**Hand-over after customer visit: small vacuum suction cup**

The customer builds pick-and-place robots that handle watch parts and other small, smooth components. They need a small vacuum suction cup for the gripper's existing holder. It is a wear part, and they expect to use 50,000 a year.

**Fit**
- The holder has a smooth socket, 3.0 mm bore and 5 mm deep, with a 0.3 mm chamfer at the mouth. Its end face is flat and square. Air comes through the socket's floor.
- The operator changes cups by hand with no more than 5 N of push, without tools or glue.
- The free spot on the work is 5 mm across, sometimes between taller features. Everything below the holder must fit in it.
- The cup must reach 3.5 to 5 mm below the holder's end face.
- Mass: 0.1 g at most, as the gripper tip is lightly sprung.

**Duty**
- Hold 47 g (0.46 N) on a flat face at 0.7 bar below ambient, at rest or moving slowly.
- Separately, hold a light, dry part against 0.5 N sideways at the same vacuum.
- Seal on curved faces down to 10 mm radius, and on flat faces up to 5° out of square.
- The part may rise by 0.5 mm at most when the vacuum comes on.
- Working vacuum goes down to 0.95 bar below ambient. Release is a 4 bar pulse, which must not blow the cup out of the holder.
- Keep at least 0.7 mm of clear air passage once fitted, because of dust.

**Environment**
- −10 to 70 °C. Some parts carry a thin film of oil.

**Making it**
- The maker is a small rubber-moulding shop. It will pay for one production mould and has nobody to trim cups one by one. Moulded tolerances follow ISO 3302-1.

**Design reasoning**

**How much lip fits on a 5 mm spot**

The lift sets the smallest lip. At 0.7 bar, 0.46 N needs 0.46 / 0.07 = 6.6 mm² of sealed area, a circle of 2.9 mm. The free spot caps the other end at 5 mm, and a soft lip spreads when it is pressed down.

I count only the area inside the sealing land, which I make 0.25 mm wide. A 3 mm lip then seals on 2.5 mm and holds 0.34 N, too little. A 3.5 mm lip gives 0.49 N, with almost nothing spare. A 4 mm lip seals on 3.5 mm and gives 9.6 mm² × 0.07 MPa = 0.67 N, 1.46 times the load. A 5 mm lip fills the spot before it spreads. I take 4 mm.

**Flat cup or bellows**

A bellows would forgive more tilt and height error, but it shortens as the vacuum comes on, and the part may rise by only 0.5 mm. It also sways more under side load and needs more length. A flat cup with a short conical skirt moves little, so I choose that and find the 5° of tilt elsewhere.

The rim is 0.2 mm high. Behind it the skirt rises at about 49° to z = 1.0, measured from the lip. The wall thickens inward, so the edge bends first and the root stays firm. Underneath is a plain conical dish, 0.5 mm deep. A ball of 10 mm radius rises 1.75² / 20 = 0.15 mm into the land's inner circle, so the lip touches first and the dish stays clear. Under deep vacuum the skirt flattens and uses up some of that gap.

For tilt I put a neck of 2.6 mm diameter above the skirt, about 0.7 mm long with its blends. With the 1.2 mm bore through it, its second moment of area is 2.14 mm⁴. Taking 2.2 MPa for soft rubber, 5° needs about 2.2 × 2.14 × 0.087 / 0.7 = 0.6 N mm, or 0.3 N pressed on one edge of the lip. That is a light touch. Blends of 0.2 mm at the foot and 0.5 mm under the collar keep sharp notches out of the part that flexes.

**Holding on to a smooth socket**

The socket has no thread or groove, so the cup must grip by squeeze. One option is a bonded metal stud. A brass tube of 3 mm outside, 1.2 mm bore and 4.3 mm length weighs 25.5 mm³ × 8.5 mg/mm³ = 0.22 g, already twice the mass limit, and it would still need a seal. A plain rubber stem, moulded in one with the cup, grips and seals at once. Barbs would have nothing to catch on.

The stem is 3.25 mm across. ISO 3302-1 class M1 allows ±0.08 mm here, so the interference stays between 0.17 and 0.33 mm, a squeeze of 5 to 10%. An oversize of 0.1 mm could shrink to 0.02 mm and leak.

Rubber hardly changes volume, and that decides the bore. A 1.2 mm bore leaves 7.17 mm² of rubber in the stem, while the whole socket has only 7.07 mm². The stem must therefore grow longer as it goes in. If it grows by 11%, its section drops to 6.46 mm² and a passage of about 0.9 mm remains. The plain 3.6 mm of the stem becomes about 4.0 mm, so with its 0.7 mm nose it reaches about 4.7 mm into the 5 mm socket. With a 1.0 mm bore the same stretch leaves only about 0.6 mm, under the limit. A much wider bore would thin the wall that presses on the socket, and release needs that wall.

The release pulse pushes on the stem with up to 0.4 MPa × 7.07 mm² = 2.8 N. I estimate that a dry stem pulls out at about 2.3 N, so friction measured in a pull would not be enough. But a pull stretches and thins the stem, while air on the nose shortens and thickens it against the socket. The thick, plain wall should keep air from getting behind it. This is the least certain point of the design.

**Nose, collar and shoulder**

The top 0.7 mm is a domed nose that finds the socket. It is set back from the stem by a 0.05 mm ring step, and a small round bead surrounds the mouth of the bore. The mouth is 1.3 mm, joined to the bore by a short cone.

Between stem and neck sits a collar, 4.0 mm across like the lip, which gives the fingers something to hold. Its flat shoulder stops against the holder's end face and sets the lip 4.0 mm below it. The 0.2 mm blend at the stem's root goes into the socket's chamfer, with the rubber giving slightly at the edges. The underside of the collar is a 30° cone.

**Rubber and mould**

The oil film and the thin lip point to nitrile at 50 Shore A. Silicone is softer in the cold but tears more easily. Polyurethane wears longer, but nitrile covers −10 to 70 °C and oil without special care.

At 50,000 a year a steel mould with many cavities is right; 25 cavities would mean 2,000 shots. I choose compression moulding. Injection or transfer would need a gate at every small cavity and leave its mark on the cup; compression needs none.

The mould opens along the axis, so no seam runs lengthwise across the lip or the stem, where it would leak. It is a stack of a nose insert, two plates and a lip insert:

- The nose insert carries the core pin and shuts at the ring step. The step lets it sit up to 0.05 mm off centre without overhanging the stem. The pin is thickest at the mouth, so it draws freely.
- The plates part at the shoulder, where I allow an even ridge 0.05 mm proud. The cup is then 4.1 mm across at its widest.
- The lip insert forms rim, land and dish in one piece and shuts at the rim's upper edge, 0.2 mm clear of the sealing face.

The skirt has to fold through the 2.6 mm throat of its plate on the way out. The hollow dish helps, but first shots must show that the lip survives. Flash comes off a whole batch at a time, chilled and tumbled, so nobody trims by hand.

**Fitting and changing**

There is nothing to assemble, no bought part and no hose on the cup; air runs from the dish through the bore into the holder. The operator checks the lip, holds the collar, wets the stem with clean water and pushes until the shoulder touches. Pushed in dry, the stem bunches and stops short. It must dry before use. It may spring back by 0.1 to 0.4 mm, so the pick height is taught after fitting, with 0.2 to 0.4 mm of lip compression. A worn cup is pulled out by hand.

**Check against the brief**

- **47 g on a flat face at 0.7 bar:** to be tested. By calculation the lip gives 0.67 N against 0.46 N. The neck has 4.18 mm² of section and sees 0.11 MPa. The stem's grip in the socket is only an estimate, 1.3 N if soft and undersize. The reserve is too small for fast moves; at a factor of two on the rating the load is 23 g.
- **0.5 N sideways:** to be tested. It needs a friction coefficient of 0.5 / 0.67 = 0.75, possible on a clean, dry face but not an oily one. Bending at the stem's root, taken at its free size, is 0.5 × 4.0 / 3.31 = 0.6 MPa. The neck leans by about 6°, so accurate placing needs less side force.
- **10 mm radius:** the relaxed dish clears it. Sealing is to be tested, above all at 0.95 bar, where I expect very little gap left.
- **5° out of square:** to be tested; about 0.3 N at the lip's edge by estimate.
- **Rise of 0.5 mm at most:** to be tested; I expect about 0.25 mm on light work.
- **4 bar release:** not shown. Friction as in a pull would fail, with 2.8 N of push against 2.3 N of grip, or 1.3 N on a soft, undersize stem. The grip with air on the nose must be worked out before the mould is cut, and the stem's oversize and wall changed if it falls short. Then to be tested with the lip open and shut, also after time at 70 °C, as squeezed rubber relaxes.
- **Passage of 0.7 mm:** to be tested; estimated at 0.9 mm, or 0.8 mm with an oversize stem. If the bore is also at its lower limit, 1.12 mm, the same estimate gives just under 0.7 mm, a miss. The core pin needs a closer tolerance or a little more diameter.
- **Push of 5 N at most:** to be tested; about 3 N wet.
- **5 mm free spot:** met at rest with 4.1 mm. The spread under load is to be tested; I expect about 4.3 mm on light work.
- **Reach of 3.5 to 5 mm:** met, 4.0 mm seated, up to 4.4 mm after spring-back and 3.6 mm with the lip fully pressed.
- **Mass of 0.1 g:** met, about 62.8 mm³ × 1.2 mg/mm³ = 0.075 g.
- **−10 to 70 °C and oil film:** within what nitrile stands; lip stiffness at −10 °C is to be tested.
- **50,000 a year, one mould, no hand trimming:** to be tested. The multi-cavity mould and batch deflashing are chosen for it, but first shots must show that the skirt leaves the mould cleanly.

design.py (build123d, millimetres) builds the pieces and their assembly, and ends with product, the parts list, where each made piece names the folder of its shop programs. Its other words: bodies: what moves as one, the first standing still; order: each copy with the way it comes from, and how far; show: about six seconds of the product at work; stands: false if it is held, hung or bolted down; mounted: what a wall, door or bench holds; part_of: the larger machine; limbs: a latch, tab or flap that bends as part of its piece; carries: the load of its use; yearly: how many are made in a year; spec: the ratings, loads, sizes and flows of such a product; tools: tool points with their payload.

FILE: design.py
"""Flat vacuum suction cup, 4 mm, with a push-in stem: one moulding in nitrile rubber, 50 Shore A."""

from math import radians, tan

from build123d import *


# Lip and skirt; the lip lies on z = 0
LIP_D = 4.0
RIM_H = 0.2
SKIRT_H = 1.0
LAND_W = 0.25  # sealing land under the rim
DISH_DEPTH = 0.5  # a plain cone up to the bore; a ball of R10 rises 0.15 into it

# Neck: the flexure that lets the lip lie down on a slanted face
NECK_D = 2.6
NECK_FOOT_R = 0.2
NECK_TOP_R = 0.5  # blend under the collar
NECK_TILT = 6  # degrees each way

# Collar: finger grip, and depth stop against the holder's end face
COLLAR_D = 4.0
COLLAR_H = 1.9
COLLAR_EDGE_R = 0.2
UNDERSIDE_ANGLE = 30  # cone from the neck out to the collar
SHOULDER_Z = 4.0
SEAM_W = 0.05  # ridge round the shoulder's edge, where the mould parts
SEAM_H = 0.15

# Stem: 3 mm push-in connection of a size 1 suction cup holder, held to +-0.08 (ISO 3302-1 M1). The socket squeezes it by 8%.
# It is fitted wet with clean water, at about 3 N; dry, it bunches and stops short of its shoulder.
SOCKET_D = 3.0  # the holder's bore, 5 deep with a 0.3 chamfer
STEM_OVERSIZE = 0.25
STEM_D = SOCKET_D + STEM_OVERSIZE
STEM_L = 4.3
STEM_ROOT_R = 0.2

# Air passage: a plain bore of the nominal size. The socket narrows it along the stem to 0.9 (0.8 on a stem over size).
BORE_D = 1.2
MOUTH_D = 1.3  # in the nose
NOSE_TAPER_L = 0.4  # cone from the bore up to the mouth

# Nose: the lead-in, set back from the stem by a ring step, with a round bead about the bore's mouth
NOSE_L = 0.7
NOSE_R = 0.9
RING_STEP = 0.05
BEAD_D = 1.8
BEAD_H = 0.2

VACUUM_BAR = 0.95  # the deepest working vacuum
BLOW_OFF_BAR = 4
HOLDING_N = 0.46  # at 0.7 bar
SIDEWAYS_N = 0.5  # at 0.7 bar
PAYLOAD_KG = 0.047  # the rated holding force as a mass at rest; the user's safety factor comes off it (23 g at a factor of 2)
MASS_G = 0.1

HEIGHT = SHOULDER_Z + STEM_L
RING_Z = HEIGHT - NOSE_L
NOSE_D = STEM_D - 2 * RING_STEP
NOSE_Z = HEIGHT - BEAD_H
SEAM_D = COLLAR_D + 2 * SEAM_W
COLLAR_Z = SHOULDER_Z - COLLAR_H
NECK_TOP_Z = COLLAR_Z - (COLLAR_D - NECK_D) / 2 * tan(radians(UNDERSIDE_ANGLE))
NECK_Z = (SKIRT_H + NECK_TOP_Z) / 2


def ring_edge(part, d, z):
    """The circular edge of that diameter at that height."""
    return part.edges().filter_by(GeomType.CIRCLE).filter_by_position(Axis.Z, z, z).filter_by(lambda e: abs(2 * e.radius - d) < 1e-6)


def air_passage():
    """Half section of the dish, the bore and the mouth."""
    with BuildSketch(Plane.XZ) as passage:
        Polygon(
            (0, 0), (LIP_D / 2 - LAND_W, 0), (BORE_D / 2, DISH_DEPTH),
            (BORE_D / 2, RING_Z), (MOUTH_D / 2, RING_Z + NOSE_TAPER_L),
            (MOUTH_D / 2, HEIGHT), (0, HEIGHT),
            align=None,
        )
    return passage.sketch


def make_cup():
    with BuildPart() as cup:
        # Rim, skirt, neck, collar with its seam, and stem
        with BuildSketch(Plane.XZ):
            Polygon(
                (0, 0), (LIP_D / 2, 0), (LIP_D / 2, RIM_H),
                (NECK_D / 2, SKIRT_H), (NECK_D / 2, NECK_TOP_Z),
                (COLLAR_D / 2, COLLAR_Z), (COLLAR_D / 2, SHOULDER_Z - SEAM_H),
                (SEAM_D / 2, SHOULDER_Z - SEAM_H + SEAM_W), (SEAM_D / 2, SHOULDER_Z),
                (STEM_D / 2, SHOULDER_Z), (STEM_D / 2, RING_Z), (0, RING_Z),
                align=None,
            )
        revolve(axis=Axis.Z)

        # Nose and bead
        with BuildSketch(Plane.XZ):
            with BuildLine():
                crown = Line((0, HEIGHT), (BEAD_D / 2 - BEAD_H, HEIGHT))
                bead = RadiusArc(crown @ 1, (BEAD_D / 2, NOSE_Z), BEAD_H)
                nose = RadiusArc(bead @ 1, (NOSE_D / 2, RING_Z), NOSE_R)
                Polyline(nose @ 1, (0, RING_Z), crown @ 0)
            make_face()
        revolve(axis=Axis.Z)

        # Suction dish and air passage
        revolve(air_passage(), axis=Axis.Z, mode=Mode.SUBTRACT)

        # Blends
        fillet(ring_edge(cup, NECK_D, SKIRT_H), NECK_FOOT_R)
        fillet(ring_edge(cup, NECK_D, NECK_TOP_Z), NECK_TOP_R)
        fillet(ring_edge(cup, COLLAR_D, COLLAR_Z), COLLAR_EDGE_R)
        fillet(ring_edge(cup, STEM_D, SHOULDER_Z), STEM_ROOT_R)
    return cup.part


if __name__ == "__main__":
    cup = make_cup()
    assembly = Compound(children=[
        Location((0, 0, 0)) * cup,  # Cup-1
    ])

product = {
    "name": "Vacuum suction cup, 4 mm, with push-in stem",
    "yearly": 50000,
    "part_of": "vacuum gripper of a pick-and-place robot",
    "pieces": {"Cup": {"folder": "cup", "material": "rubber NBR", "finish": "black rubber"}},
    "bodies": {"cup": ["Cup-1"]},
    "limbs": [{
        "name": "Cup-skirt",
        "of": "Cup-1",
        "box": [[-LIP_D, -LIP_D, -RIM_H], [LIP_D, LIP_D, NECK_Z]],
        "at": [0, 0, NECK_Z],
        "axis": [0, 1, 0],
        "range": [-NECK_TILT, NECK_TILT],
    }],
    "tools": [{"on": "Cup-1", "at": [0, 0, 0], "payload_kg": PAYLOAD_KG}],
    "order": [{"put": ["Cup-1"]}],
    "show": [
        {"move": {"Cup-skirt": NECK_TILT}, "seconds": 1.5},
        {"move": {"Cup-skirt": -NECK_TILT}, "seconds": 3},
        {"move": {"Cup-skirt": 0}, "seconds": 1.5},
    ],
    "stands": False,
    "mounted": ["Cup-1"],  # by its stem, in the gripper's holder
    "carries": [{"on": ["Cup-1"], "newtons": HOLDING_N}],
    "spec": {
        "size": [SEAM_D, SEAM_D, HEIGHT],
        "grams": MASS_G,
        "loads": [
            {"on": "Cup-1", "newtons": SIDEWAYS_N, "way": [1, 0, 0], "at": [0, 0, 0]},
            {"in": "Cup-1", "bar": BLOW_OFF_BAR},
        ],
        # The pressure is below ambient, and the holder's valve switches it
        "flows": [{"of": "air", "bar": VACUUM_BAR, "in": [0, 0, DISH_DEPTH], "out": [0, 0, NOSE_Z], "bore": BORE_D}],
    },
}
